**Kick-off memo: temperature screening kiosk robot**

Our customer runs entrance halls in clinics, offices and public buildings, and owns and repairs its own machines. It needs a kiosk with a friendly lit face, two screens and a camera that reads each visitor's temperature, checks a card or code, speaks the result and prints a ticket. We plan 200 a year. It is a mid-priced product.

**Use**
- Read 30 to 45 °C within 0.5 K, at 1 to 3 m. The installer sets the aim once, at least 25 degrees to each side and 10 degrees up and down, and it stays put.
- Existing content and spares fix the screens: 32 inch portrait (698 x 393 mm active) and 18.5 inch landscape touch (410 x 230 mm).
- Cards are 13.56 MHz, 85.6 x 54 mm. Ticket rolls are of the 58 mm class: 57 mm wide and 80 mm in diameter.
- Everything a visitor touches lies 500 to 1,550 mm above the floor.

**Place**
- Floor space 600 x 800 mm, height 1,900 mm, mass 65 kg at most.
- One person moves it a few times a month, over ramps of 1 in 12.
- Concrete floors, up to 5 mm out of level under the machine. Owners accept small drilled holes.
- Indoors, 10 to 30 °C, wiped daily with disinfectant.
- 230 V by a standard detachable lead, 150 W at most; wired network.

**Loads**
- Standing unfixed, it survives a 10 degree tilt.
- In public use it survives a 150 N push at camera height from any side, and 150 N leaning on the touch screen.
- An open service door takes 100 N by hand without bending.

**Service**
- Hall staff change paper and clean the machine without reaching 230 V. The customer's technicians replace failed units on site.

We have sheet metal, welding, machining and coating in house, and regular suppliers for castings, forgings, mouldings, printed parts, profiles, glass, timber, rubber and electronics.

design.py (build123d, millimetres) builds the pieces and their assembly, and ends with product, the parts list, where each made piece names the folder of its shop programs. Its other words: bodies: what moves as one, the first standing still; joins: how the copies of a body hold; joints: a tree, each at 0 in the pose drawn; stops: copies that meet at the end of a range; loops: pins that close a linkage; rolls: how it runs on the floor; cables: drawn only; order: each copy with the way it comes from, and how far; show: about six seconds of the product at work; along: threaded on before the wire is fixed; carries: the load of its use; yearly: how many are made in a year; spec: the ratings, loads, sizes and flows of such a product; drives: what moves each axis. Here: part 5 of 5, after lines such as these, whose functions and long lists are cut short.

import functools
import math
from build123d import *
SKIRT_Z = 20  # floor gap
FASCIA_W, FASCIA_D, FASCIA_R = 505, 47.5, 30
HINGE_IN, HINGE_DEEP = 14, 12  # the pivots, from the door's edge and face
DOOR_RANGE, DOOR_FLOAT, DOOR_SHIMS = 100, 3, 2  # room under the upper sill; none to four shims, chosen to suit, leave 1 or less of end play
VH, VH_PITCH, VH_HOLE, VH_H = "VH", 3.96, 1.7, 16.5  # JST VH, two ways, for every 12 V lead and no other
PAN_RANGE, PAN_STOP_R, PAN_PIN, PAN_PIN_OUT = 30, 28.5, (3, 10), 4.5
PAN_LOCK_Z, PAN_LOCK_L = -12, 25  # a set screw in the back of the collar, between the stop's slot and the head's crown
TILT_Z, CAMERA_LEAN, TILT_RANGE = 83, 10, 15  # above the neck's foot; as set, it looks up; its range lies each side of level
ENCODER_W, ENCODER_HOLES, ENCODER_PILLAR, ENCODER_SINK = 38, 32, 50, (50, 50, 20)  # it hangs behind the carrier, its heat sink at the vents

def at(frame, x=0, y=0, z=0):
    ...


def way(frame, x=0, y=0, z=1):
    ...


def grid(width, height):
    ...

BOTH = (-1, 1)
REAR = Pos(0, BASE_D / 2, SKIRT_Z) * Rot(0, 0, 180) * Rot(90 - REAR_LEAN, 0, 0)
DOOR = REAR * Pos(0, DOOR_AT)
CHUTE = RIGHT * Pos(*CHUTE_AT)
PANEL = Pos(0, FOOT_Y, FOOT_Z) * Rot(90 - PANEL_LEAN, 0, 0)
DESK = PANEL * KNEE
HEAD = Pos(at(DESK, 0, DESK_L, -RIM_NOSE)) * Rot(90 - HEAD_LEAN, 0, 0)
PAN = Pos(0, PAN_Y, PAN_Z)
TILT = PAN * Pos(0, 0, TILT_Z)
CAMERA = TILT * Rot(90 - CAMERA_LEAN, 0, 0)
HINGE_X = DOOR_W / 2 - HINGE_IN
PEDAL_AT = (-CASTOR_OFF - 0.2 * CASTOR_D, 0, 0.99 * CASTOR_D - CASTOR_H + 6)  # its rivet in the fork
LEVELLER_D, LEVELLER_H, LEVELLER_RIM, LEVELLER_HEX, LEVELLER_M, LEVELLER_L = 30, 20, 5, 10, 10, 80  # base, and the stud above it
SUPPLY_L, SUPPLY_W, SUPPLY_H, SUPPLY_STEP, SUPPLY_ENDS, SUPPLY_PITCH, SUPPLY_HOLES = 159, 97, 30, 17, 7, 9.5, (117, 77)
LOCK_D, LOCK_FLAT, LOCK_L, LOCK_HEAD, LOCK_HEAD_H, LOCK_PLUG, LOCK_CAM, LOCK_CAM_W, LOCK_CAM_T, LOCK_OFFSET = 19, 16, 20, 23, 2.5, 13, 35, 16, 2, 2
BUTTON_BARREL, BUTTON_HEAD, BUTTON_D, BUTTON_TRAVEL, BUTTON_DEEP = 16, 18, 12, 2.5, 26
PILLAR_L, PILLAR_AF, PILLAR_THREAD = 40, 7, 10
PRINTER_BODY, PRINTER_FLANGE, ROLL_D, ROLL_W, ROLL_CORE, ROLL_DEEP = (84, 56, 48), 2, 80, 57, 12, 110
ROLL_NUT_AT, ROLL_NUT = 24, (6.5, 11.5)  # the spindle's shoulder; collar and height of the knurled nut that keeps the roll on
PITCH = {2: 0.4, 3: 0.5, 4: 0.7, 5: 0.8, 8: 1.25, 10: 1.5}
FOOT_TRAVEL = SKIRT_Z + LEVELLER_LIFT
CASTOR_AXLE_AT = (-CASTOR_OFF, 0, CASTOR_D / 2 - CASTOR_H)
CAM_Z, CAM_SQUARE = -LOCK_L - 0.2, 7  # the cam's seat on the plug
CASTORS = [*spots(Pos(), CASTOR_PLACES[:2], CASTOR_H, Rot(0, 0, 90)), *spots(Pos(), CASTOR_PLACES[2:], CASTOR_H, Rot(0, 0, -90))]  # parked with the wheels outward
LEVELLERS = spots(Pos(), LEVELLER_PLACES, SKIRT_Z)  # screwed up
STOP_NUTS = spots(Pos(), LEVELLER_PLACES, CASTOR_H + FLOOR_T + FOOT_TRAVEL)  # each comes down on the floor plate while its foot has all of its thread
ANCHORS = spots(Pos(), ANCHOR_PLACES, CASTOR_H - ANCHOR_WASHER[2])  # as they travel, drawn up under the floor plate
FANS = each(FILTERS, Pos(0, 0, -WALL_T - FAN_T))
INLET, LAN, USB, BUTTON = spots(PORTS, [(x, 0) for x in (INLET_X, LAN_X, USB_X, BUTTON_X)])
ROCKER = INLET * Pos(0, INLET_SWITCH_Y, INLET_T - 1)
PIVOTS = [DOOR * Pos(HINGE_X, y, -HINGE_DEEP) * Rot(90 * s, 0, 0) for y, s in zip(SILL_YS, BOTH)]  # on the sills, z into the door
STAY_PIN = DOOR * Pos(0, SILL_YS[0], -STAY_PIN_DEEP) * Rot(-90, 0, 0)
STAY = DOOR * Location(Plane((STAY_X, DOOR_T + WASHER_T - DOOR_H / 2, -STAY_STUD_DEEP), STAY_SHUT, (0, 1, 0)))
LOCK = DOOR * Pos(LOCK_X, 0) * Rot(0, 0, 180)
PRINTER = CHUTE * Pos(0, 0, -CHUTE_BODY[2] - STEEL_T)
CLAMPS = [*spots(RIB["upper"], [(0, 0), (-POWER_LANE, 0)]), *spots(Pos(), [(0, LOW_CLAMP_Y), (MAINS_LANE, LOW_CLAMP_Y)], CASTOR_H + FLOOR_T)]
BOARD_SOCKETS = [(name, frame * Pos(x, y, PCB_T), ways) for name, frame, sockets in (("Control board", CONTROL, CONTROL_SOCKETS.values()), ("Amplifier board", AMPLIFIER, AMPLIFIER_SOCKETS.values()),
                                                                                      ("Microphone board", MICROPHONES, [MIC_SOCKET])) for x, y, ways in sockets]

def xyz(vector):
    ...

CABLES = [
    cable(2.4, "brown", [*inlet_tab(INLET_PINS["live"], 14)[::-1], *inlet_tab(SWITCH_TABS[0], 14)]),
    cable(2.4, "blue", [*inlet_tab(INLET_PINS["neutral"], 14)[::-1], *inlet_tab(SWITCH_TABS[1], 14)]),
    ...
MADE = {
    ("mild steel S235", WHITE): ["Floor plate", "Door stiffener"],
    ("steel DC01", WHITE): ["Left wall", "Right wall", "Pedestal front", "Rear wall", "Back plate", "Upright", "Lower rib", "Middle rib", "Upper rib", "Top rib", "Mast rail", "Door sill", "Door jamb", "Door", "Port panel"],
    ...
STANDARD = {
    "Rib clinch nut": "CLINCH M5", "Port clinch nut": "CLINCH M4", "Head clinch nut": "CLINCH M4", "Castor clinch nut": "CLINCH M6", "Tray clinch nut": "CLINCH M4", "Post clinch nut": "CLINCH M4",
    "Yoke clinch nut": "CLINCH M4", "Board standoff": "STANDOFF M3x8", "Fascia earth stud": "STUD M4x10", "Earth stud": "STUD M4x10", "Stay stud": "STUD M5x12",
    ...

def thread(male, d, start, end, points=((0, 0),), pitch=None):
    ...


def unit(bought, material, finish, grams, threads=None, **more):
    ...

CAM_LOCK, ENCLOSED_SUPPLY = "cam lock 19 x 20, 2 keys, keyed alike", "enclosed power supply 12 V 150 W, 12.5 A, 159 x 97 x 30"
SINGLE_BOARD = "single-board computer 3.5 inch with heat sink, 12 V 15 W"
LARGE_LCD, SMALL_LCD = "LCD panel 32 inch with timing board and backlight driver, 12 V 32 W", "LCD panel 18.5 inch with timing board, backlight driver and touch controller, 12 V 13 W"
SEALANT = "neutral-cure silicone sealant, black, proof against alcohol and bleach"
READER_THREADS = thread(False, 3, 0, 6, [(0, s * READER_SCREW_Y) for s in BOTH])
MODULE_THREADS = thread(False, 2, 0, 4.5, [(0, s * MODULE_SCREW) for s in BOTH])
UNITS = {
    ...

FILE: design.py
    "Lock plug": unit(CAM_LOCK, "zinc die-cast", "chrome", 16, thread(False, 4, CAM_Z - LOCK_CAM_T + 0.2, CAM_Z + 5)),
    "Lock nut": unit("hex lock nut M19x1, 22 across flats, 3 high", "zinc steel", "zinc steel", 3.2, thread(False, LOCK_D, 0, 3, pitch=1)),
    "Lock cam": unit("cranked cam 35 with run-up edges, offset 2, square 7, for a cam lock", "zinc steel", "zinc steel", 8.5),
    "Earth terminal": unit("insulated ring terminal M4, for 1 mm2", "copper, tinned", "tin", 0.64),
    "Power supply": unit(ENCLOSED_SUPPLY, "aluminium", "aluminium", 480, thread(False, 3, 0, 2, grid(*SUPPLY_HOLES))),
    "Terminal cover": unit(ENCLOSED_SUPPLY, "pc", "clear", 2),
    "Computer": unit(SINGLE_BOARD, "FR4", "#1f5c8f plastic", 120),
    "Heat sink": unit(SINGLE_BOARD, "aluminium", "black anodised aluminium", 62),
    "Terminal block": unit("screw terminal block for boards, 2 ways, 7.5 mm pitch, 24 A", "pa6", "green plastic", 4),
    "Power socket": unit("JST VH board socket with latching plug, 2 ways, 10 A", "pa6", "white plastic", 1.3),
    "Two-way socket": unit("JST XH board socket with plug, 2 ways, 3 A", "pa6", "white plastic", 0.4),
    "Three-way socket": unit("JST XH board socket with plug, 3 ways, 3 A", "pa6", "white plastic", 0.5),
    "Four-way socket": unit("JST XH board socket with plug, 4 ways, 3 A", "pa6", "white plastic", 0.65),
    "Five-way socket": unit("JST XH board socket with plug, 5 ways, 3 A", "pa6", "white plastic", 0.8),
    "Six-way socket": unit("JST XH board socket with plug, 6 ways, 3 A", "pa6", "white plastic", 0.9),
    "Eye socket": unit("JST XH side-entry board socket with plug, 3 ways, 3 A", "pa6", "white plastic", 0.6),
    "Ticket printer": unit("kiosk thermal printer 58 mm with cutter and roll arm, 12 V 24 W, USB", "zinc steel", "dark grey paint", 430,
                           [{"male": True, "d": 5, "pitch": PITCH[5], "from": [ROLL_NUT_AT, 0, -ROLL_DEEP], "to": [ROLL_NUT_AT + ROLL_NUT[1], 0, -ROLL_DEEP]}]),
    "Paper roll": unit("thermal paper roll 57 x 80 x 12", "paper", "white paper", 250, prop=True),
    "Large glass": unit("toughened cover glass for a 32 inch panel, 450 x 754 x 3", "glass", "clear", 2540),
    "Touch glass": unit("capacitive touch glass with flat tail for an 18.5 inch panel, 450 x 276 x 3", "glass", "clear", 930),
    "Large panel": unit(LARGE_LCD, "zinc steel", "zinc steel", 3700),
    "Large screen": unit(LARGE_LCD, "glass", "#c62f28 plastic", 900),
    "Large panel board": unit(LARGE_LCD, "FR4", "green plastic", 20),
    "Small panel": unit(SMALL_LCD, "zinc steel", "zinc steel", 1150),
    "Small screen": unit(SMALL_LCD, "glass", "#c9d6f0 plastic", 300),
    "Small panel board": unit(SMALL_LCD, "FR4", "green plastic", 20),
    "Large glass seal": unit(SEALANT, "silicone", "black rubber", 7.4),
    "Touch glass seal": unit(SEALANT, "silicone", "black rubber", 4.4),
    "Strip seal": unit(SEALANT, "silicone", "black rubber", 3.2),
    # A pillar is set on its aluminium stud with thread lock, to 0.4 N m, and left to cure. Its screw runs freely and is tightened to 0.4 N m too;
    # teeth under the screw's flange keep it, so only its thread's 0.2 N m reaches the pillar, going in or coming out
    "Fascia screw": unit("button head screw with serrated flange M4 x 8, ISO 7380-2, plain thread", "zinc steel", "zinc steel", 1.4, thread(True, 4, 0, -8)),
    "Fascia pillar": unit("brass spacer pillar M4 x 40, tapped at both ends", "brass", "brass", 12.8, thread(False, 4, 0, PILLAR_THREAD) + thread(False, 4, PILLAR_L, PILLAR_L - PILLAR_THREAD)),
    "Card reader": unit("contactless card reader module 13.56 MHz, USB, 5 V 0.5 W", "abs", "black plastic", 60, READER_THREADS),
    "Presence sensor": unit("infrared presence sensor module, USB, 5 V 0.2 W", "abs", "#050506 plastic", 18, READER_THREADS),
    "Code scanner": unit("2D code scanner module, USB, 5 V 1.2 W", "abs", "#050506 plastic", 55, READER_THREADS),
    "Light pipe": unit("round light pipe 5 x 3, amber", "pc", "#e8a13a plastic", 0.07),
    "Antenna": unit("self-adhesive wireless antenna 40 x 9 with U.FL socket, 2.4 and 5 GHz", "FR4", "black plastic", 0.6),
    "Network coupler": unit("RJ45 in-line coupler, self-adhesive, with its plugs", "abs", "black plastic", 11),
    "Power coupler": unit("JST SM in-line connector in a self-adhesive holder, 2 ways, 3 A", "pa6", "black plastic", 1.5),
    "Pan stop pin": unit("slotted spring pin ISO 8752 3 x 10, heavy duty", "spring steel", "blackened spring steel", 0.33, flexible=True),
    "Pan shim": unit("shim ring 25 x 35 x 0.5, steel, DIN 988", "steel strip, cold rolled", "steel", 1.85),
    # Both locks are slackened to aim the camera, and then tightened to 1 N m
    "Pan lock screw": unit("set screw M5 x 25 with hexagon socket and flat point, ISO 4026, stainless", "stainless steel 304", "stainless steel", 3, thread(True, 5, 1, PAN_LOCK_L)),
    "Tilt spacer": unit("shim ring 4 x 8 x 1, steel, DIN 988", "steel strip, cold rolled", "steel", 0.29),
    "Pan wave washer": unit("wave spring washer 25 x 35 x 0.4, for 25 mm shaft, 60 N", "spring steel", "bright steel", 1.44, flexible=True),
    "Circlip": unit("shaft circlip DIN 471 25 x 1.2, groove 23.9 x 1.3", "spring steel", "blackened spring steel", 1.84),
    # The core is calibrated behind its window against a black body, and corrects for that window by the light cell's temperature
    "Thermal core": unit("radiometric thermal camera core 160 x 120 with lens and shutter, 30 to 45 C within 0.5 K, 5 V 0.5 W", "aluminium", "black anodised aluminium", 18, MODULE_THREADS),
    "Visible camera": unit("camera module 4 megapixel with lens, 5 V 0.8 W", "abs", "black plastic", 10, MODULE_THREADS),
    "Fill light": unit("white LED fill light module with lens, 5 V 0.5 W", "aluminium", "#3a3a3e plastic", 9, MODULE_THREADS),
    "Light cell": unit("ambient light and temperature sensor module with window, 5 V", "pc", "#3a3a3e plastic", 4, MODULE_THREADS),
    "Germanium window": unit("germanium window 17 x 2, coated", "germanium", "#34343c glass", 2.4),
    "Lens window": unit("glass window 17 x 2, coated", "glass", "#3c3c46 glass", 1.1),
    "Video encoder": unit("network video encoder board 38 x 38, for a visible and a radiometric sensor, 12 V 3 W", "FR4", "green plastic", 12),
    "Encoder heat sink": unit("finned heat sink 50 x 50 x 20 with thermal adhesive, 7 K/W", "aluminium", "black anodised aluminium", 53),
    "Encoder pillar": unit("stainless spacer pillar M2 x 50, tapped at both ends", "stainless steel 304", "stainless steel", 5.2,
                           thread(False, 2, 0, 6) + thread(False, 2, ENCODER_PILLAR, ENCODER_PILLAR - 6)),
}


def some(piece, *numbers):
    return [f"{piece}-{k}" for k in numbers]


def every(piece, count):
    return some(piece, *range(1, count + 1))


def one(*pieces):
    return [piece + "-1" for piece in pieces]


def joined(how, copies, to):
    return [[copy, other, how] for copy in copies for other in to]


def paired(how, copies, others):
    return [[copy, other, how] for copy, other in zip(copies, others)]


def put(copies, side, travel):
    return {"put": copies, "from": xyz(Vector(side).normalized()), "travel": travel}


def moved(copies, *moves):
    return {"put": copies, "path": [xyz(Vector(move)) for move in moves]}


def group(name, first, *steps):
    return {"group": name, "steps": [{"put": first}, *steps]}


def by_door(copies, place, *lifts):
    """In by the door's opening, along the middle of the cabinet, and the last bit straight to its place."""
    start = sum(lifts, at(place))
    return moved(copies, *lifts, Vector(0, 60, start.Z) - start, (0, 0, 750 - start.Z), (0, 400, 0))


def by_hatch(copies, place, *lifts):
    """With the door hung, from the front by the back plate's hatch."""
    start = sum(lifts, at(place))
    return moved(copies, *lifts, Vector(0, 30, start.Z) - start, (0, 0, 970 - start.Z), way(PANEL) * 80, (0, -400, 0))


def hinge(name, on, moves, place, axis, **more):
    return {"name": name, "type": "hinge", "on": on, "moves": moves, "at": xyz(at(place)), "axis": xyz(way(place, *axis)), **more}


UP, DOWN, AHEAD, ASTERN = Vector(0, 0, 1), Vector(0, 0, -1), Vector(0, -1, 0), Vector(0, 1, 0)
FACE, TOP, BACK, GAZE, LENS, SIDE = (way(frame) for frame in (PANEL, DESK, REAR, HEAD, CAMERA, CHUTE))  # outward normals
HINGE = way(REAR, 0, 1, 0)  # up the rear wall
TILT_ENDS = [CAMERA_LEAN + s * TILT_RANGE for s in BOTH]
FOOT_DOWN, FOOT_TURN = (360 * drop / PITCH[LEVELLER_M] for drop in (SKIRT_Z, FOOT_TRAVEL))  # to the floor, and on to its stop, jacking the cabinet off its wheels
CASTOR_NAMES = [("front left", "Castor", 1), ("front right", "Castor", 2), ("rear left", "Braked castor", 1), ("rear right", "Braked castor", 2)]
SOCKET_NAMES = {VH: "Power socket", 2: "Two-way socket", 3: "Three-way socket", 4: "Four-way socket", 5: "Five-way socket", 6: "Six-way socket"}
SOCKET_COPIES = [(board, f"{SOCKET_NAMES[ways]}-{sum(w == ways for _, _, w in BOARD_SOCKETS[:k + 1])}") for k, (board, _, ways) in enumerate(BOARD_SOCKETS)]
ON_PANEL, ON_DESK = (1, 2, 3, 4, 5, 6, 11, 12, 13, 14), (7, 8, 9, 10, 15, 16, 17, 18)  # which studs and brackets lie behind each face
EARTH_STACK = ("Earth washer", "Earth terminal", "Earth nut")
DESK_STUD_COPIES = some("Face stud", *ON_DESK, 21, 22) + every("Microphone stud", 2)
LOW_STUD_COPIES = some("Face stud", 19, 20)  # the reader bridge's lower pair lies below the desk's seam
WALLS, POSTS = one("Left wall", "Right wall"), one("Left post", "Right post")
LARGE_UNIT, SMALL_UNIT = one("Large panel", "Large screen") + every("Large panel board", 2), one("Small panel", "Small screen") + every("Small panel board", 3)


def sockets_on(board):
    return [copy for name, copy in SOCKET_COPIES if name == board]


def earth(k, side):
    return [put(some(piece, k), side, 30) for piece in EARTH_STACK]


ORDER = [
    {"put": one("Floor plate")},
    put(every("Castor clinch nut", 16), UP, 20),
    put(every("Foot nut", 4), DOWN, 20),  # each is welded while a bolt holds it to its hole
    put(every("Upright", 2), UP, 20),
    group("lower rib", one("Lower rib"), put(some("Rib clinch nut", 1, 2) + every("Earth stud", 3), AHEAD, 30)),
    group("middle rib", one("Middle rib"), put(some("Rib clinch nut", 3, 4), AHEAD, 30)),
    group("upper rib", one("Upper rib"), put(some("Earth stud", 4), AHEAD, 30)),
    *(put([f"@{name} rib"], ASTERN, 500) for name in ("lower", "middle")),
    put(one("Left wall"), (-1, 0, 0), 40),
    group("right wall", one("Right wall"), put(every("Printer stud", 4), -SIDE, 30)),
    put(["@right wall"], (1, 0, 0), 60),
    put(["@upper rib"], ASTERN, 400),
    group("pedestal", one("Pedestal front"), put(every("Speaker stud", 8), ASTERN, 60)),
    put(["@pedestal"], AHEAD, 80),
    group("lower sill", some("Door sill", 1), put(some("Sill nut", 1, 3), HINGE, 20)),
    group("upper sill", some("Door sill", 2), put(some("Sill nut", 2), -HINGE, 20)),
    group("rear wall", one("Rear wall"), put(every("Port clinch nut", 4), -BACK, 40), put(["@lower sill"], -BACK, 40), put(["@upper sill"], -BACK, 40), put(one("Door jamb"), -BACK, 40)),
    put(["@rear wall"], BACK, 200),
    *(group(f"rail {k}", some("Mast rail", k), put(some("Head clinch nut", k, k + 2), TOP, 30)) for k in (1, 2)),
    group("back plate", one("Back plate"), put(["@rail 1"], TOP, 30), put(["@rail 2"], TOP, 30), put(one("Top rib"), -TOP, 30)),
    put(["@back plate"], FACE + TOP, 200),

    *(put(some(f"{kind} plate", k) + some(f"{kind} fork", k) + some(f"{kind} wheel", k) + some("Brake pedal", k) * (kind != "Castor"), DOWN, 80) for _, kind, k in CASTOR_NAMES),
    *(moved(every("Castor screw", 16)[k::2], DOWN * 12, (s * 6, 0, 0), DOWN * 70) for k, s in enumerate(BOTH)),
    put(every("Levelling foot", 4), DOWN, 100),
    *(by_door(some("Foot stop nut", k + 1), place, UP * 40, Vector(-at(place).X, 0, 0)) for k, place in enumerate(STOP_NUTS)),
    *(group(f"anchor bolt {k}", some("Anchor bolt", k), put(some("Anchor wing nut", k), DOWN, 50), put(some("Anchor washer", k), DOWN, 50)) for k in (1, 2)),
    *(by_door([f"@anchor bolt {k + 1}"], place, UP * 40) for k, place in enumerate(ANCHORS)),
    put(some("Anchor washer", 3, 4), DOWN, 80),
    put(every("Floor anchor", 2), DOWN, 80),
    put(every("Speaker ring", 2), ASTERN, 600),  # through the fans' holes, which also take the driver
    *(put(some("Speaker", k) + some("Speaker cone", k), ASTERN, 600) for k in (1, 2)),
    put(every("Speaker nut", 8), ASTERN, 600),
    *(group(f"fan {k}", some("Fan frame", k) + some("Fan rotor", k), put(some("Fan guard", k), -BACK, 20), put(every("Fan screw", 16)[4 * k + 4:4 * k + 8], -BACK, 20)) for k in (1, 2)),

    *(by_door([f"@fan {k + 1}"], place, -BACK * 60) for k, place in enumerate(FANS)),
    put(every("Fan filter", 2), BACK, 40),
    put(every("Fan screw", 8), BACK, 40),
    *(put(every(piece, 2), BACK, 40) for piece in ("Filter mat", "Filter cover")),
    group("inlet box", one("Inlet box"), put(some("Cable gland", 1), -BACK, 30), put(some("Gland nut", 1), BACK, 90)),
    group("port panel", one("Port panel"), put(some("Earth stud", 7, 8, 9), BACK, 20), *(step for k in (7, 8, 9) for step in earth(k, -BACK)),
          put(one("Mains inlet", "Mains rocker"), BACK, 50), put(every("Inlet screw", 2), BACK, 20), put(every("Inlet nut", 2), -BACK, 40), put(every("Tab receptacle", 7), -BACK, 30),
          put(one("Network socket", "USB socket"), BACK, 50), put(every("Socket nut", 2), -BACK, 50), put(one("Shutdown button", "Button cap"), BACK, 50), put(one("Button nut"), -BACK, 50),
          put(["@inlet box"], -BACK, 60), put(every("Box screw", 2), BACK, 20)),
    put(["@port panel"], BACK, 130),
    put(every("Port screw", 4), BACK, 40),
    *(put(every(piece, 4), ASTERN, 420) for piece in EARTH_STACK),
    *(by_door(some("Cable clamp", k + 1), place, way(place) * 40) for k, place in enumerate(CLAMPS)),
    put(one("Grommet"), TOP, 30),
    by_door(one("Printer bracket"), PRINTER, -SIDE * 50),
    by_door(every("Printer nut", 4), PRINTER, -SIDE * 80),

    *(group(board.lower(), one(board), put(sockets_on(board) + one("Terminal block") * (board == "Control board"), ASTERN, 20)) for board in ("Control board", "Amplifier board")),
    group("supply", one("Supply tray"), put(some("Cable gland", 2) + one("Tray bushing"), (-1, 0, 0), 30), put(some("Gland nut", 2), (1, 0, 0), 20),
          put(one("Power supply", "Terminal cover"), ASTERN, 40), put(every("Supply screw", 4), AHEAD, 20)),
    group("electronics", one("Electronics plate"), put(every("Board standoff", 12) + every("Tray clinch nut", 4) + some("Earth stud", 5), AHEAD, 20), *earth(5, ASTERN),
          put(["@supply"], ASTERN, 50), put(every("Tray screw", 2), ASTERN, 50), put(one("Supply guard"), ASTERN, 50), put(every("Guard screw", 2), ASTERN, 50),
          put(["@control board"], ASTERN, 40), put(["@amplifier board"], ASTERN, 40), put(one("Computer", "Heat sink"), ASTERN, 40), put(every("Board screw", 12), ASTERN, 40)),
    moved(["@electronics"], ASTERN * 20, (-7, 0, 0), ASTERN * 450),
    put(every("Plate screw", 4), ASTERN, 420),
    put(one("Ticket chute"), SIDE, 80),
    by_door(one("Ticket printer"), PRINTER * Pos(0, 0, -50), -SIDE * 30),
    by_door(every("Printer screw", 4), PRINTER, -SIDE * 150),
    moved(one("Paper roll"), ASTERN * 350),
    moved(one("Roll nut"), ASTERN * 350),

    put(one("Door strip"), BACK, 60),
    group("door", one("Door"), put(one("Door stiffener"), -BACK, 30), put(some("Earth stud", 6), BACK, 20), put(one("Stay stud"), -HINGE, 20), put(some("Door bush", 1), -HINGE, 20), put(some("Door bush", 2), HINGE, 20),
          *(put([copy], HINGE, 20) for copy in ("Stay washer-1", "Door stay-1", "Stay washer-2", "Stay nut-1")),
          put(one("Lock barrel", "Lock plug"), BACK, 40), put(one("Lock nut"), -BACK, 40), *earth(6, -BACK)),
    put(["@door"], BACK, 160),
    *(by_hatch([copy], PIVOTS[1], -BACK * 50) for copy in every("Door shim", DOOR_SHIMS)),
    *(by_hatch(some("Door pivot", k + 1), place, way(place) * 20, -BACK * 30) for k, place in enumerate(PIVOTS)),
    by_hatch(some("Stay pad", 1), STAY_PIN, -BACK * 30),
    *(by_hatch([copy], STAY_PIN, HINGE * 25) for copy in ("Stay pad-2", "Pad washer-1", "Stay wave washer-1", "Stay pin-1")),
    by_hatch(one("Lock cam"), LOCK, -BACK * 20),
    by_hatch(one("Cam screw"), LOCK, -BACK * 20),

    group("readers", one("Reader bridge"), put(one("Card reader", "Presence sensor", "Code scanner"), TOP, 40), put(every("Reader screw", 6), -TOP, 20)),
    group("microphones", one("Microphone board"), put(sockets_on("Microphone board"), -TOP, 20)),
    group("earth pad", one("Earth pad"), put(one("Fascia earth stud"), TOP, 20)),
    group("fascia", one("Face plate"), put(one("Desk plate"), -TOP, 80), put(one("Lower rim"), -FACE, 80), put(one("Upper rim"), -TOP, 80),
          *(put(some("Knee rim", k), (s, 0, 0), 20) for k, s in zip((1, 2), BOTH)),
          put(some("Face stud", *ON_PANEL), -FACE, 80), put(DESK_STUD_COPIES + LOW_STUD_COPIES, -TOP, 80), put(["@earth pad"], -TOP, 80),
          put(one("Large land"), -FACE, 80), put(one("Desk land"), -TOP, 80), put(one("Large gasket"), -FACE, 80), *earth(10, -TOP), put(every("Microphone membrane", 4), -TOP, 80),
          put(one("Small gasket") + every("Microphone gasket", 4) + every("Microphone spacer", 2), -TOP, 80),
          put(LARGE_UNIT, -FACE, 80), put(SMALL_UNIT, -TOP, 80),
          put(some("Display bracket", *ON_PANEL), -FACE, 80), put(some("Display bracket", *ON_DESK), -TOP, 80),
          put(every("Fascia pillar", 6) + every("Fascia nut", 4), -FACE, 80), put(["@readers"], -TOP, 80), put(some("Fascia pillar", 7, 8, 9, 10) + every("Fascia nut", 12)[4:], -TOP, 80),
          put(["@microphones"], -TOP, 80), put(every("Microphone nut", 2), -TOP, 80),
          put(one("Large tape"), FACE, 30), put(one("Large glass"), FACE, 30), put(one("Small tape"), TOP, 30), put(one("Touch glass"), TOP, 30),
          put(one("Strip tape"), TOP, 30), put(one("Reader strip"), TOP, 30), put(one("Card pad", "Scanner pad"), TOP, 30), put(one("Scanner window", "Sensor window"), TOP, 30),
          {"put": one("Large glass seal", "Touch glass seal", "Strip seal"), "in_place": "poured"}),
    put(["@fascia"], FACE + TOP * 3, 200),
    put(every("Fascia screw", 6), -FACE, 30),
    put(some("Fascia screw", 7, 8, 9, 10), -TOP, 30),

    group("yoke", one("Yoke"), put(every("Yoke clinch nut", 2), UP, 20), *(put(some("Pivot nut", k), (s, 0, 0), 20) for k, s in zip((1, 2), BOTH)), put(one("Yoke bushing"), UP, 20)),
    group("sensors", one("Sensor carrier"), put(one("Thermal core", "Visible camera", "Fill light", "Light cell"), LENS, 30), put(every("Module screw", 8), -LENS, 50), put(["@yoke"], DOWN, 50),
          *(put(some("Friction washer", k), DOWN, 40) for k in (1, 2)), put(one("Tilt spacer"), DOWN, 40),
          *(put(some(piece, k + more), (s, 0, 0), 25) for piece, more in (("Friction washer", 2), ("Pivot shim", 0), ("Tilt wave washer", 0), ("Tilt pivot", 0)) for k, s in zip((1, 2), BOTH)),
          put(one("Tilt lock washer"), (1, 0, 0), 20), put(one("Tilt lock screw"), (1, 0, 0), 20), put(every("Encoder pillar", 4), -LENS, 60), put(every("Encoder screw", 8)[4:], LENS, 30),
          put(one("Video encoder"), -LENS, 30), put(every("Encoder screw", 4), -LENS, 30), put(one("Encoder heat sink"), -LENS, 30)),  # the modules are plugged in here, in the open
    group("bezel", one("Camera bezel"), put(every("Camera insert", 3), -LENS, 20), put(one("Germanium window", "Lens window", "Trim ring"), LENS, 20), put(one("Camera window"), LENS, 20)),
    group("neck", one("Neck"), put(one("Pan stop pin"), DOWN, 50)),
    group("camera", one("Camera shell"), put(["@sensors"], LENS, 110),
          put(["@bezel"], LENS, 40), put(every("Bezel screw", 3), -LENS, 100), put(["@neck"], DOWN, 60), put(every("Neck screw", 2), DOWN, 90)),
    *(group(f"post {k + 1}", [post], put(some("Post clinch nut", k + 1), GAZE, 20)) for k, post in enumerate(POSTS)),
    group("mast", one("Pan socket"), *(put([f"@post {k}"], DOWN, 30) for k in (1, 2)), put(every("Collar screw", 4), UP, 50), put(every("Collar nut", 4), DOWN, 20),
          put(one("Dust ring"), UP, 20), put(["@camera"], UP, 60), *(put([copy], DOWN, 30) for copy in ("Pan shim-1", "Pan wave washer-1", "Pan shim-2", "Circlip-1")), put(one("Pan lock screw"), ASTERN, 40),
          put(one("Power coupler", "Network coupler"), DOWN, 90)),
    put(["@mast"], way(DESK, 0, 1, -1), 150),
    put(every("Head screw", 4), -TOP, 80),
    *(group(f"eye {k}", some("Eye board", k), put(some("Eye socket", 2 * k - 1, 2 * k), -GAZE, 20)) for k in (1, 2)),
    group("face", one("Head front"), put(every("Front insert", 2), -GAZE, 20), put(one("Head visor"), GAZE, 20), put(every("Eye ring", 2) + one("Antenna"), -GAZE, 30),
          put(every("Pupil", 2), GAZE, 20), put(every("Light pipe", 2), GAZE, 20), put(every("Light baffle", 2), -GAZE, 30), *(put([f"@eye {k}"], -GAZE, 30) for k in (1, 2)), put(every("Eye screw", 4), -GAZE, 30)),
    put(one("Head shell"), -GAZE, 150),
    put(every("Shell screw", 2), -GAZE, 20),
    put(["@face"], GAZE, 80),
    put(every("Front screw", 2), -GAZE, 100),
]

product = {
    "name": "Temperature screening kiosk robot",
    "yearly": 200,
    "pieces": {**{name: {"folder": name.lower().replace(" ", "_"), "material": material, "finish": finish} for (material, finish), pieces in MADE.items() for name in pieces},
               **{name: {"bought": bought} for name, bought in STANDARD.items()}, **UNITS},
    "bodies": {
        "cabinet": one("Floor plate"),
        **{f"{corner} fork": some(f"{kind} fork", k) for corner, kind, k in CASTOR_NAMES},
        **{f"{corner} wheel": some(f"{kind} wheel", k) for corner, kind, k in CASTOR_NAMES},
        **{f"{corner} pedal": some("Brake pedal", k) for corner, _, k in CASTOR_NAMES[2:]},
        **{f"{corner} foot": some("Levelling foot", k + 1) + some("Foot stop nut", k + 1) for k, (corner, _, _) in enumerate(CASTOR_NAMES)},
        **{f"fan rotor {k}": some("Fan rotor", k) for k in (1, 2)},
        "rocker": one("Mains rocker"),
        "button cap": one("Button cap"),
        "door": one("Door", "Door stiffener", "Lock barrel", "Lock nut", "Stay stud", "Stay nut") + every("Door bush", 2) + every("Door shim", DOOR_SHIMS) + every("Stay washer", 2)
        + [f"{piece}-6" for piece in ("Earth stud", *EARTH_STACK)],
        "stay": one("Door stay"),
        "lock plug": one("Lock plug", "Lock cam", "Cam screw"),
        "neck": one("Neck", "Pan stop pin", "Circlip", "Pan wave washer", "Yoke", "Yoke bushing", "Tilt spacer", "Tilt lock washer", "Tilt lock screw") + every("Friction washer", 4)
        + [copy for piece in ("Pan shim", "Neck screw", "Tilt pivot", "Pivot nut", "Pivot shim", "Tilt wave washer", "Yoke clinch nut") for copy in every(piece, 2)],
        "camera": one("Sensor carrier", "Camera shell", "Camera bezel", "Camera window", "Trim ring", "Thermal core", "Visible camera", "Fill light", "Light cell", "Germanium window", "Lens window", "Video encoder")
        + one("Encoder heat sink") + every("Encoder pillar", 4) + every("Camera insert", 3) + every("Bezel screw", 3) + every("Module screw", 8) + every("Encoder screw", 8),
    },
    "joins": [
        *joined("weld", one("Floor plate", "Pedestal front", "Rear wall", "Back plate", "Lower rib", "Middle rib", "Upper rib"), WALLS),
        *joined("weld", one("Pedestal front", "Rear wall"), one("Floor plate", "Back plate")),
        *joined("weld", every("Upright", 2), one("Floor plate", "Lower rib", "Middle rib", "Back plate")),
        *joined("weld", every("Door sill", 2) + one("Door jamb"), one("Rear wall")),
        *joined("weld", every("Mast rail", 2) + one("Top rib"), one("Back plate")),
        *joined("weld", every("Speaker stud", 8), one("Pedestal front")),
        *joined("weld", every("Printer stud", 4), one("Right wall")),
        *joined("weld", one("Floor plate"), every("Foot nut", 4)),
        ["Door stiffener-1", "Door-1", "weld"],
        *joined("weld", one("Face plate"), one("Lower rim", "Desk plate") + every("Knee rim", 2) + some("Face stud", *ON_PANEL) + LOW_STUD_COPIES),
        *joined("weld", one("Desk plate"), one("Upper rim", "Earth pad") + DESK_STUD_COPIES),
        *joined("weld", every("Knee rim", 2), one("Lower rim", "Upper rim")),
        *paired("press", every("Rib clinch nut", 4), 2 * one("Lower rib") + 2 * one("Middle rib")),
        *joined("press", every("Port clinch nut", 4), one("Rear wall")),
        *joined("press", every("Castor clinch nut", 16), one("Floor plate")),
        *paired("press", every("Earth stud", 9) + one("Fascia earth stud"), 3 * one("Lower rib") + one("Upper rib", "Electronics plate", "Door") + 3 * one("Port panel") + one("Earth pad")),
        *paired("press", every("Sill nut", 3), some("Door sill", 1, 2, 1)),
        *paired("press", every("Head clinch nut", 4), 2 * every("Mast rail", 2)),
        *joined("press", every("Board standoff", 12) + every("Tray clinch nut", 4), one("Electronics plate")),
        *joined("press", every("Door bush", 2) + one("Stay stud"), one("Door")),
        *paired("press", every("Post clinch nut", 2), POSTS),
        *joined("press", every("Yoke clinch nut", 2) + every("Pivot nut", 2), one("Yoke")),
        *joined("press", every("Front insert", 2), one("Head front")),  # both kinds of insert are knurled, and melted in with a hot tip
        *joined("press", every("Camera insert", 3), one("Camera bezel")),
        ["Pan stop pin-1", "Neck-1", "press"],
        ["Grommet-1", "Back plate-1", "snap"],
        *paired("snap", one("Yoke bushing", "Tray bushing") + every("Filter cover", 2), one("Yoke", "Supply tray") + every("Fan filter", 2)),
        ["Circlip-1", "Neck-1", "snap"],
        *joined("press", every("Tab receptacle", 7), one("Mains inlet")),  # their rolled edges spring onto the tabs, and a lance locks them there
        ["Paper roll-1", "Ticket printer-1", "rests"],
        *paired("rests", every("Door shim", DOOR_SHIMS), ["Door bush-2", *every("Door shim", DOOR_SHIMS)]),  # they lie on the upper bush, round its pivot
        *paired("glue", every("Cable clamp", 4), 2 * one("Upper rib") + 2 * one("Floor plate")),
        *paired("glue", one("Door strip", "Large tape", "Large glass", "Large gasket", "Card pad", "Scanner pad"), one("Door jamb", "Large land", "Large tape", "Large land", "Reader strip", "Reader strip")),
        *joined("glue", one("Small tape", "Strip tape", "Small gasket"), one("Desk land")),
        *paired("glue", one("Touch glass", "Reader strip"), one("Small tape", "Strip tape")),
        *paired("glue", one("Large land", "Desk land", "Desk land"), one("Face plate", "Face plate", "Desk plate")),
        *joined("glue", one("Large glass seal"), one("Large glass", "Large land", "Face plate")),
        *joined("glue", one("Touch glass seal"), one("Touch glass", "Desk land", "Desk plate")),
        *joined("glue", one("Strip seal"), one("Reader strip", "Desk land", "Desk plate", "Face plate")),
        *joined("glue", every("Microphone gasket", 4) + every("Microphone membrane", 4), one("Desk plate")),
        *joined("glue", one("Scanner window", "Sensor window"), one("Reader strip")),
        *paired("glue", one("Power coupler", "Network coupler", "Encoder heat sink"), POSTS + one("Video encoder")),
        *joined("glue", one("Head visor", "Antenna") + every("Eye ring", 2), one("Head front")),
        *paired("glue", one("Large screen", "Small screen", "Heat sink"), one("Large panel", "Small panel", "Computer")),  # each is fixed in its unit as sold
        *paired("glue", every("Pupil", 2) + every("Light pipe", 2), every("Eye ring", 2) + every("Pupil", 2)),
        *joined("glue", one("Camera window", "Trim ring", "Germanium window", "Lens window"), one("Camera bezel")),
        *([copy, board + "-1", "solder"] for board, copy in SOCKET_COPIES),
        ["Terminal block-1", "Control board-1", "solder"],
        *paired("solder", every("Eye socket", 4), some("Eye board", 1, 1, 2, 2)),
    ],
    "joints": [
        hinge("pan", "cabinet", "neck", PAN, UP, range=[-PAN_RANGE, PAN_RANGE], holds_by=one("Neck", "Pan lock screw")),
        hinge("tilt", "neck", "camera", TILT, (1, 0, 0), range=TILT_ENDS, holds_by=one("Tilt spacer", "Sensor carrier")),
        *(hinge(f"{corner} swivel", "cabinet", f"{corner} fork", place, UP) for (corner, _, _), place in zip(CASTOR_NAMES, CASTORS)),
        *(hinge(f"{corner} wheel", f"{corner} fork", f"{corner} wheel", place * Pos(CASTOR_AXLE_AT), (0, 1, 0)) for (corner, _, _), place in zip(CASTOR_NAMES, CASTORS)),
        *(hinge(f"{corner} brake", f"{corner} fork", f"{corner} pedal", place * Pos(PEDAL_AT), (0, -1, 0), range=[0, 15], holds_by=some("Brake pedal", k) + some("Braked castor fork", k))
          for (corner, _, k), place in zip(CASTOR_NAMES[2:], CASTORS[2:])),
        *({**hinge(f"{corner} foot", "cabinet", f"{corner} foot", place, DOWN, range=[0, FOOT_TURN], holds_by=some("Levelling foot", k + 1) + some("Foot nut", k + 1)), "type": "screw", "pitch": PITCH[LEVELLER_M]}
          for k, ((corner, _, _), place) in enumerate(zip(CASTOR_NAMES, LEVELLERS))),
        hinge("lock", "door", "lock plug", LOCK, UP, range=[0, 90], holds_by=one("Lock plug", "Lock barrel")),
        hinge("door", "cabinet", "door", DOOR * Pos(HINGE_X, 0, -HINGE_DEEP), (0, 1, 0), range=[0, DOOR_RANGE], after={"lock": 90}, holds_by=["Stay pad-2", "Door stay-1"]),
        hinge("stay", "door", "stay", STAY, UP),
        *(hinge(f"fan {k + 1}", "cabinet", f"fan rotor {k + 1}", place, UP) for k, place in enumerate(FANS)),
        hinge("mains switch", "cabinet", "rocker", ROCKER, (0, 1, 0), range=[0, 18], holds_by=one("Mains rocker", "Mains inlet")),
        {**hinge("shutdown", "cabinet", "button cap", BUTTON, DOWN, range=[0, BUTTON_TRAVEL], holds_by=one("Button cap", "Shutdown button")), "type": "slide"},
    ],
    "stops": [
        *({"joint": "pan", "at": s * PAN_RANGE, "between": one("Pan stop pin", "Pan socket")} for s in BOTH),
        *({"joint": "tilt", "at": end, "between": one("Sensor carrier", "Tilt lock screw")} for end in TILT_ENDS),
        *({"joint": f"{corner} foot", "at": end, "between": some(piece, k + 1) + [seat]} for k, (corner, _, _) in enumerate(CASTOR_NAMES)
          for end, piece, seat in ((0, "Levelling foot", f"Foot nut-{k + 1}"), (FOOT_TURN, "Foot stop nut", "Floor plate-1"))),
        {"joint": "door", "at": DOOR_RANGE, "between": one("Door stay", "Stay pin")},
    ],
    "loops": [{"between": ["stay", "cabinet"], "type": "slot", "at": xyz(at(STAY_PIN)), "axis": xyz(HINGE), "along": xyz(way(STAY, 1, 0, 0))}],
    "drives": [{"joint": f"fan {k}", "by": some("Fan frame", k) + some("Fan rotor", k), "rated": 0.003, "peak": 0.006, "speed": 18000} for k in (1, 2)],
    "rolls": {"along": [0, -1, 0], "wheels": [[f"{corner} wheel", f"{kind} wheel-{k}"] for corner, kind, k in CASTOR_NAMES]},
    # Rails and consumers. No axis is powered, so the inlet's two-pole switch is the disconnect.
    # 230 V, 0.6 A: inlet, its fuse (T3.15 A) and switch, all in the inlet box; a sheathed three-core cord, gripped by a gland at each end, to L, N and earth of the supply, under its guard.
    # Earth: inlet to its own stud on the port panel; from studs of their own, the cord's core, and a lead to the cabinet, whose ribs have one each for the electronics plate, the door and the fascia.
    # 12 V, 12.5 A: supply to J1 of the control board, which has a fuse for each branch:
    #   J2 amplifier 0.7 A, J3 printer 2 A, J4 computer 1.8 A, J5 camera 0.4 A, J6 small backlight 1 A, J7 large backlight 2.6 A, J8 and J9 fans 0.18 A each, switched by a transistor.
    #   Each is a JST VH socket, plus on pin 1, as is the amplifier's inlet J1. No other lead has a VH plug, and no XH socket carries 12 V.
    #   XH ways: speakers 2, eyes 3, serial line 4, line in 5, microphones 6.
    # 5 V, 2 A: converter on the control board, for its controller and the eyes (J12: 5 V, data, ground, 1.4 A; the right eye follows the left).
    #   J11: the computer's 3.3 V serial line, through level shifters, and its 3.3 V for them.
    # 5 V, 2 A: converter on the amplifier board; J2 line in from the computer, J3 and J4 speakers, plus on pin 1 of each.
    # From the computer: LVDS to both panels, enable and dimming to both backlight drivers, its power-button line to the shutdown button, which also starts it,
    #   USB (5 V) to touch controller, card reader, presence sensor, scanner, printer and rear socket, 3.3 V and I2S to the microphones, Ethernet to the camera's encoder and the rear socket,
    #   coax to the antenna. The touch glass's tail plugs into its controller. The encoder feeds thermal core, visible camera, fill light and light cell with 5 V.
    # The head's four leads are laid through the grommet before the fascia goes on; they end in plugs, at the two couplers, the left eye and the antenna.
    "cables": CABLES,
    "order": ORDER,
    "show": [
        {"move": {"roll": 300}, "seconds": 1.1},
        {"move": {"rear left brake": 15, "rear right brake": 15, **{f"{corner} foot": FOOT_DOWN for corner, _, _ in CASTOR_NAMES}}, "seconds": 0.7},
        {"move": {"mains switch": 18}, "light": True, "seconds": 0.3},
        {"move": {"pan": PAN_RANGE, "tilt": TILT_ENDS[1], "fan 1": 720, "fan 2": 720}, "seconds": 1},
        {"move": {"pan": -PAN_RANGE, "tilt": TILT_ENDS[0], "fan 1": 1440, "fan 2": 1440}, "seconds": 1.3},
        {"move": {"pan": 0, "tilt": CAMERA_LEAN, "lock": 90, "fan 1": 2160, "fan 2": 2160}, "seconds": 0.8},
        {"move": {"door": DOOR_RANGE}, "seconds": 1.1},
    ],
    "carries": [{"on": one("Touch glass"), "newtons": 150}],  # a visitor leans on the desk
    "spec": {"grams": 48000, "size": [FASCIA_W, None, 1690], "volts": 230, "watts": 130,
             "loads": [{"on": "Camera shell-1", "newtons": 150, "way": xyz(ASTERN)}, {"joint": "door", "newtons": 100}]},  # a hand on the camera, with the floor anchors set, and on the open door
}
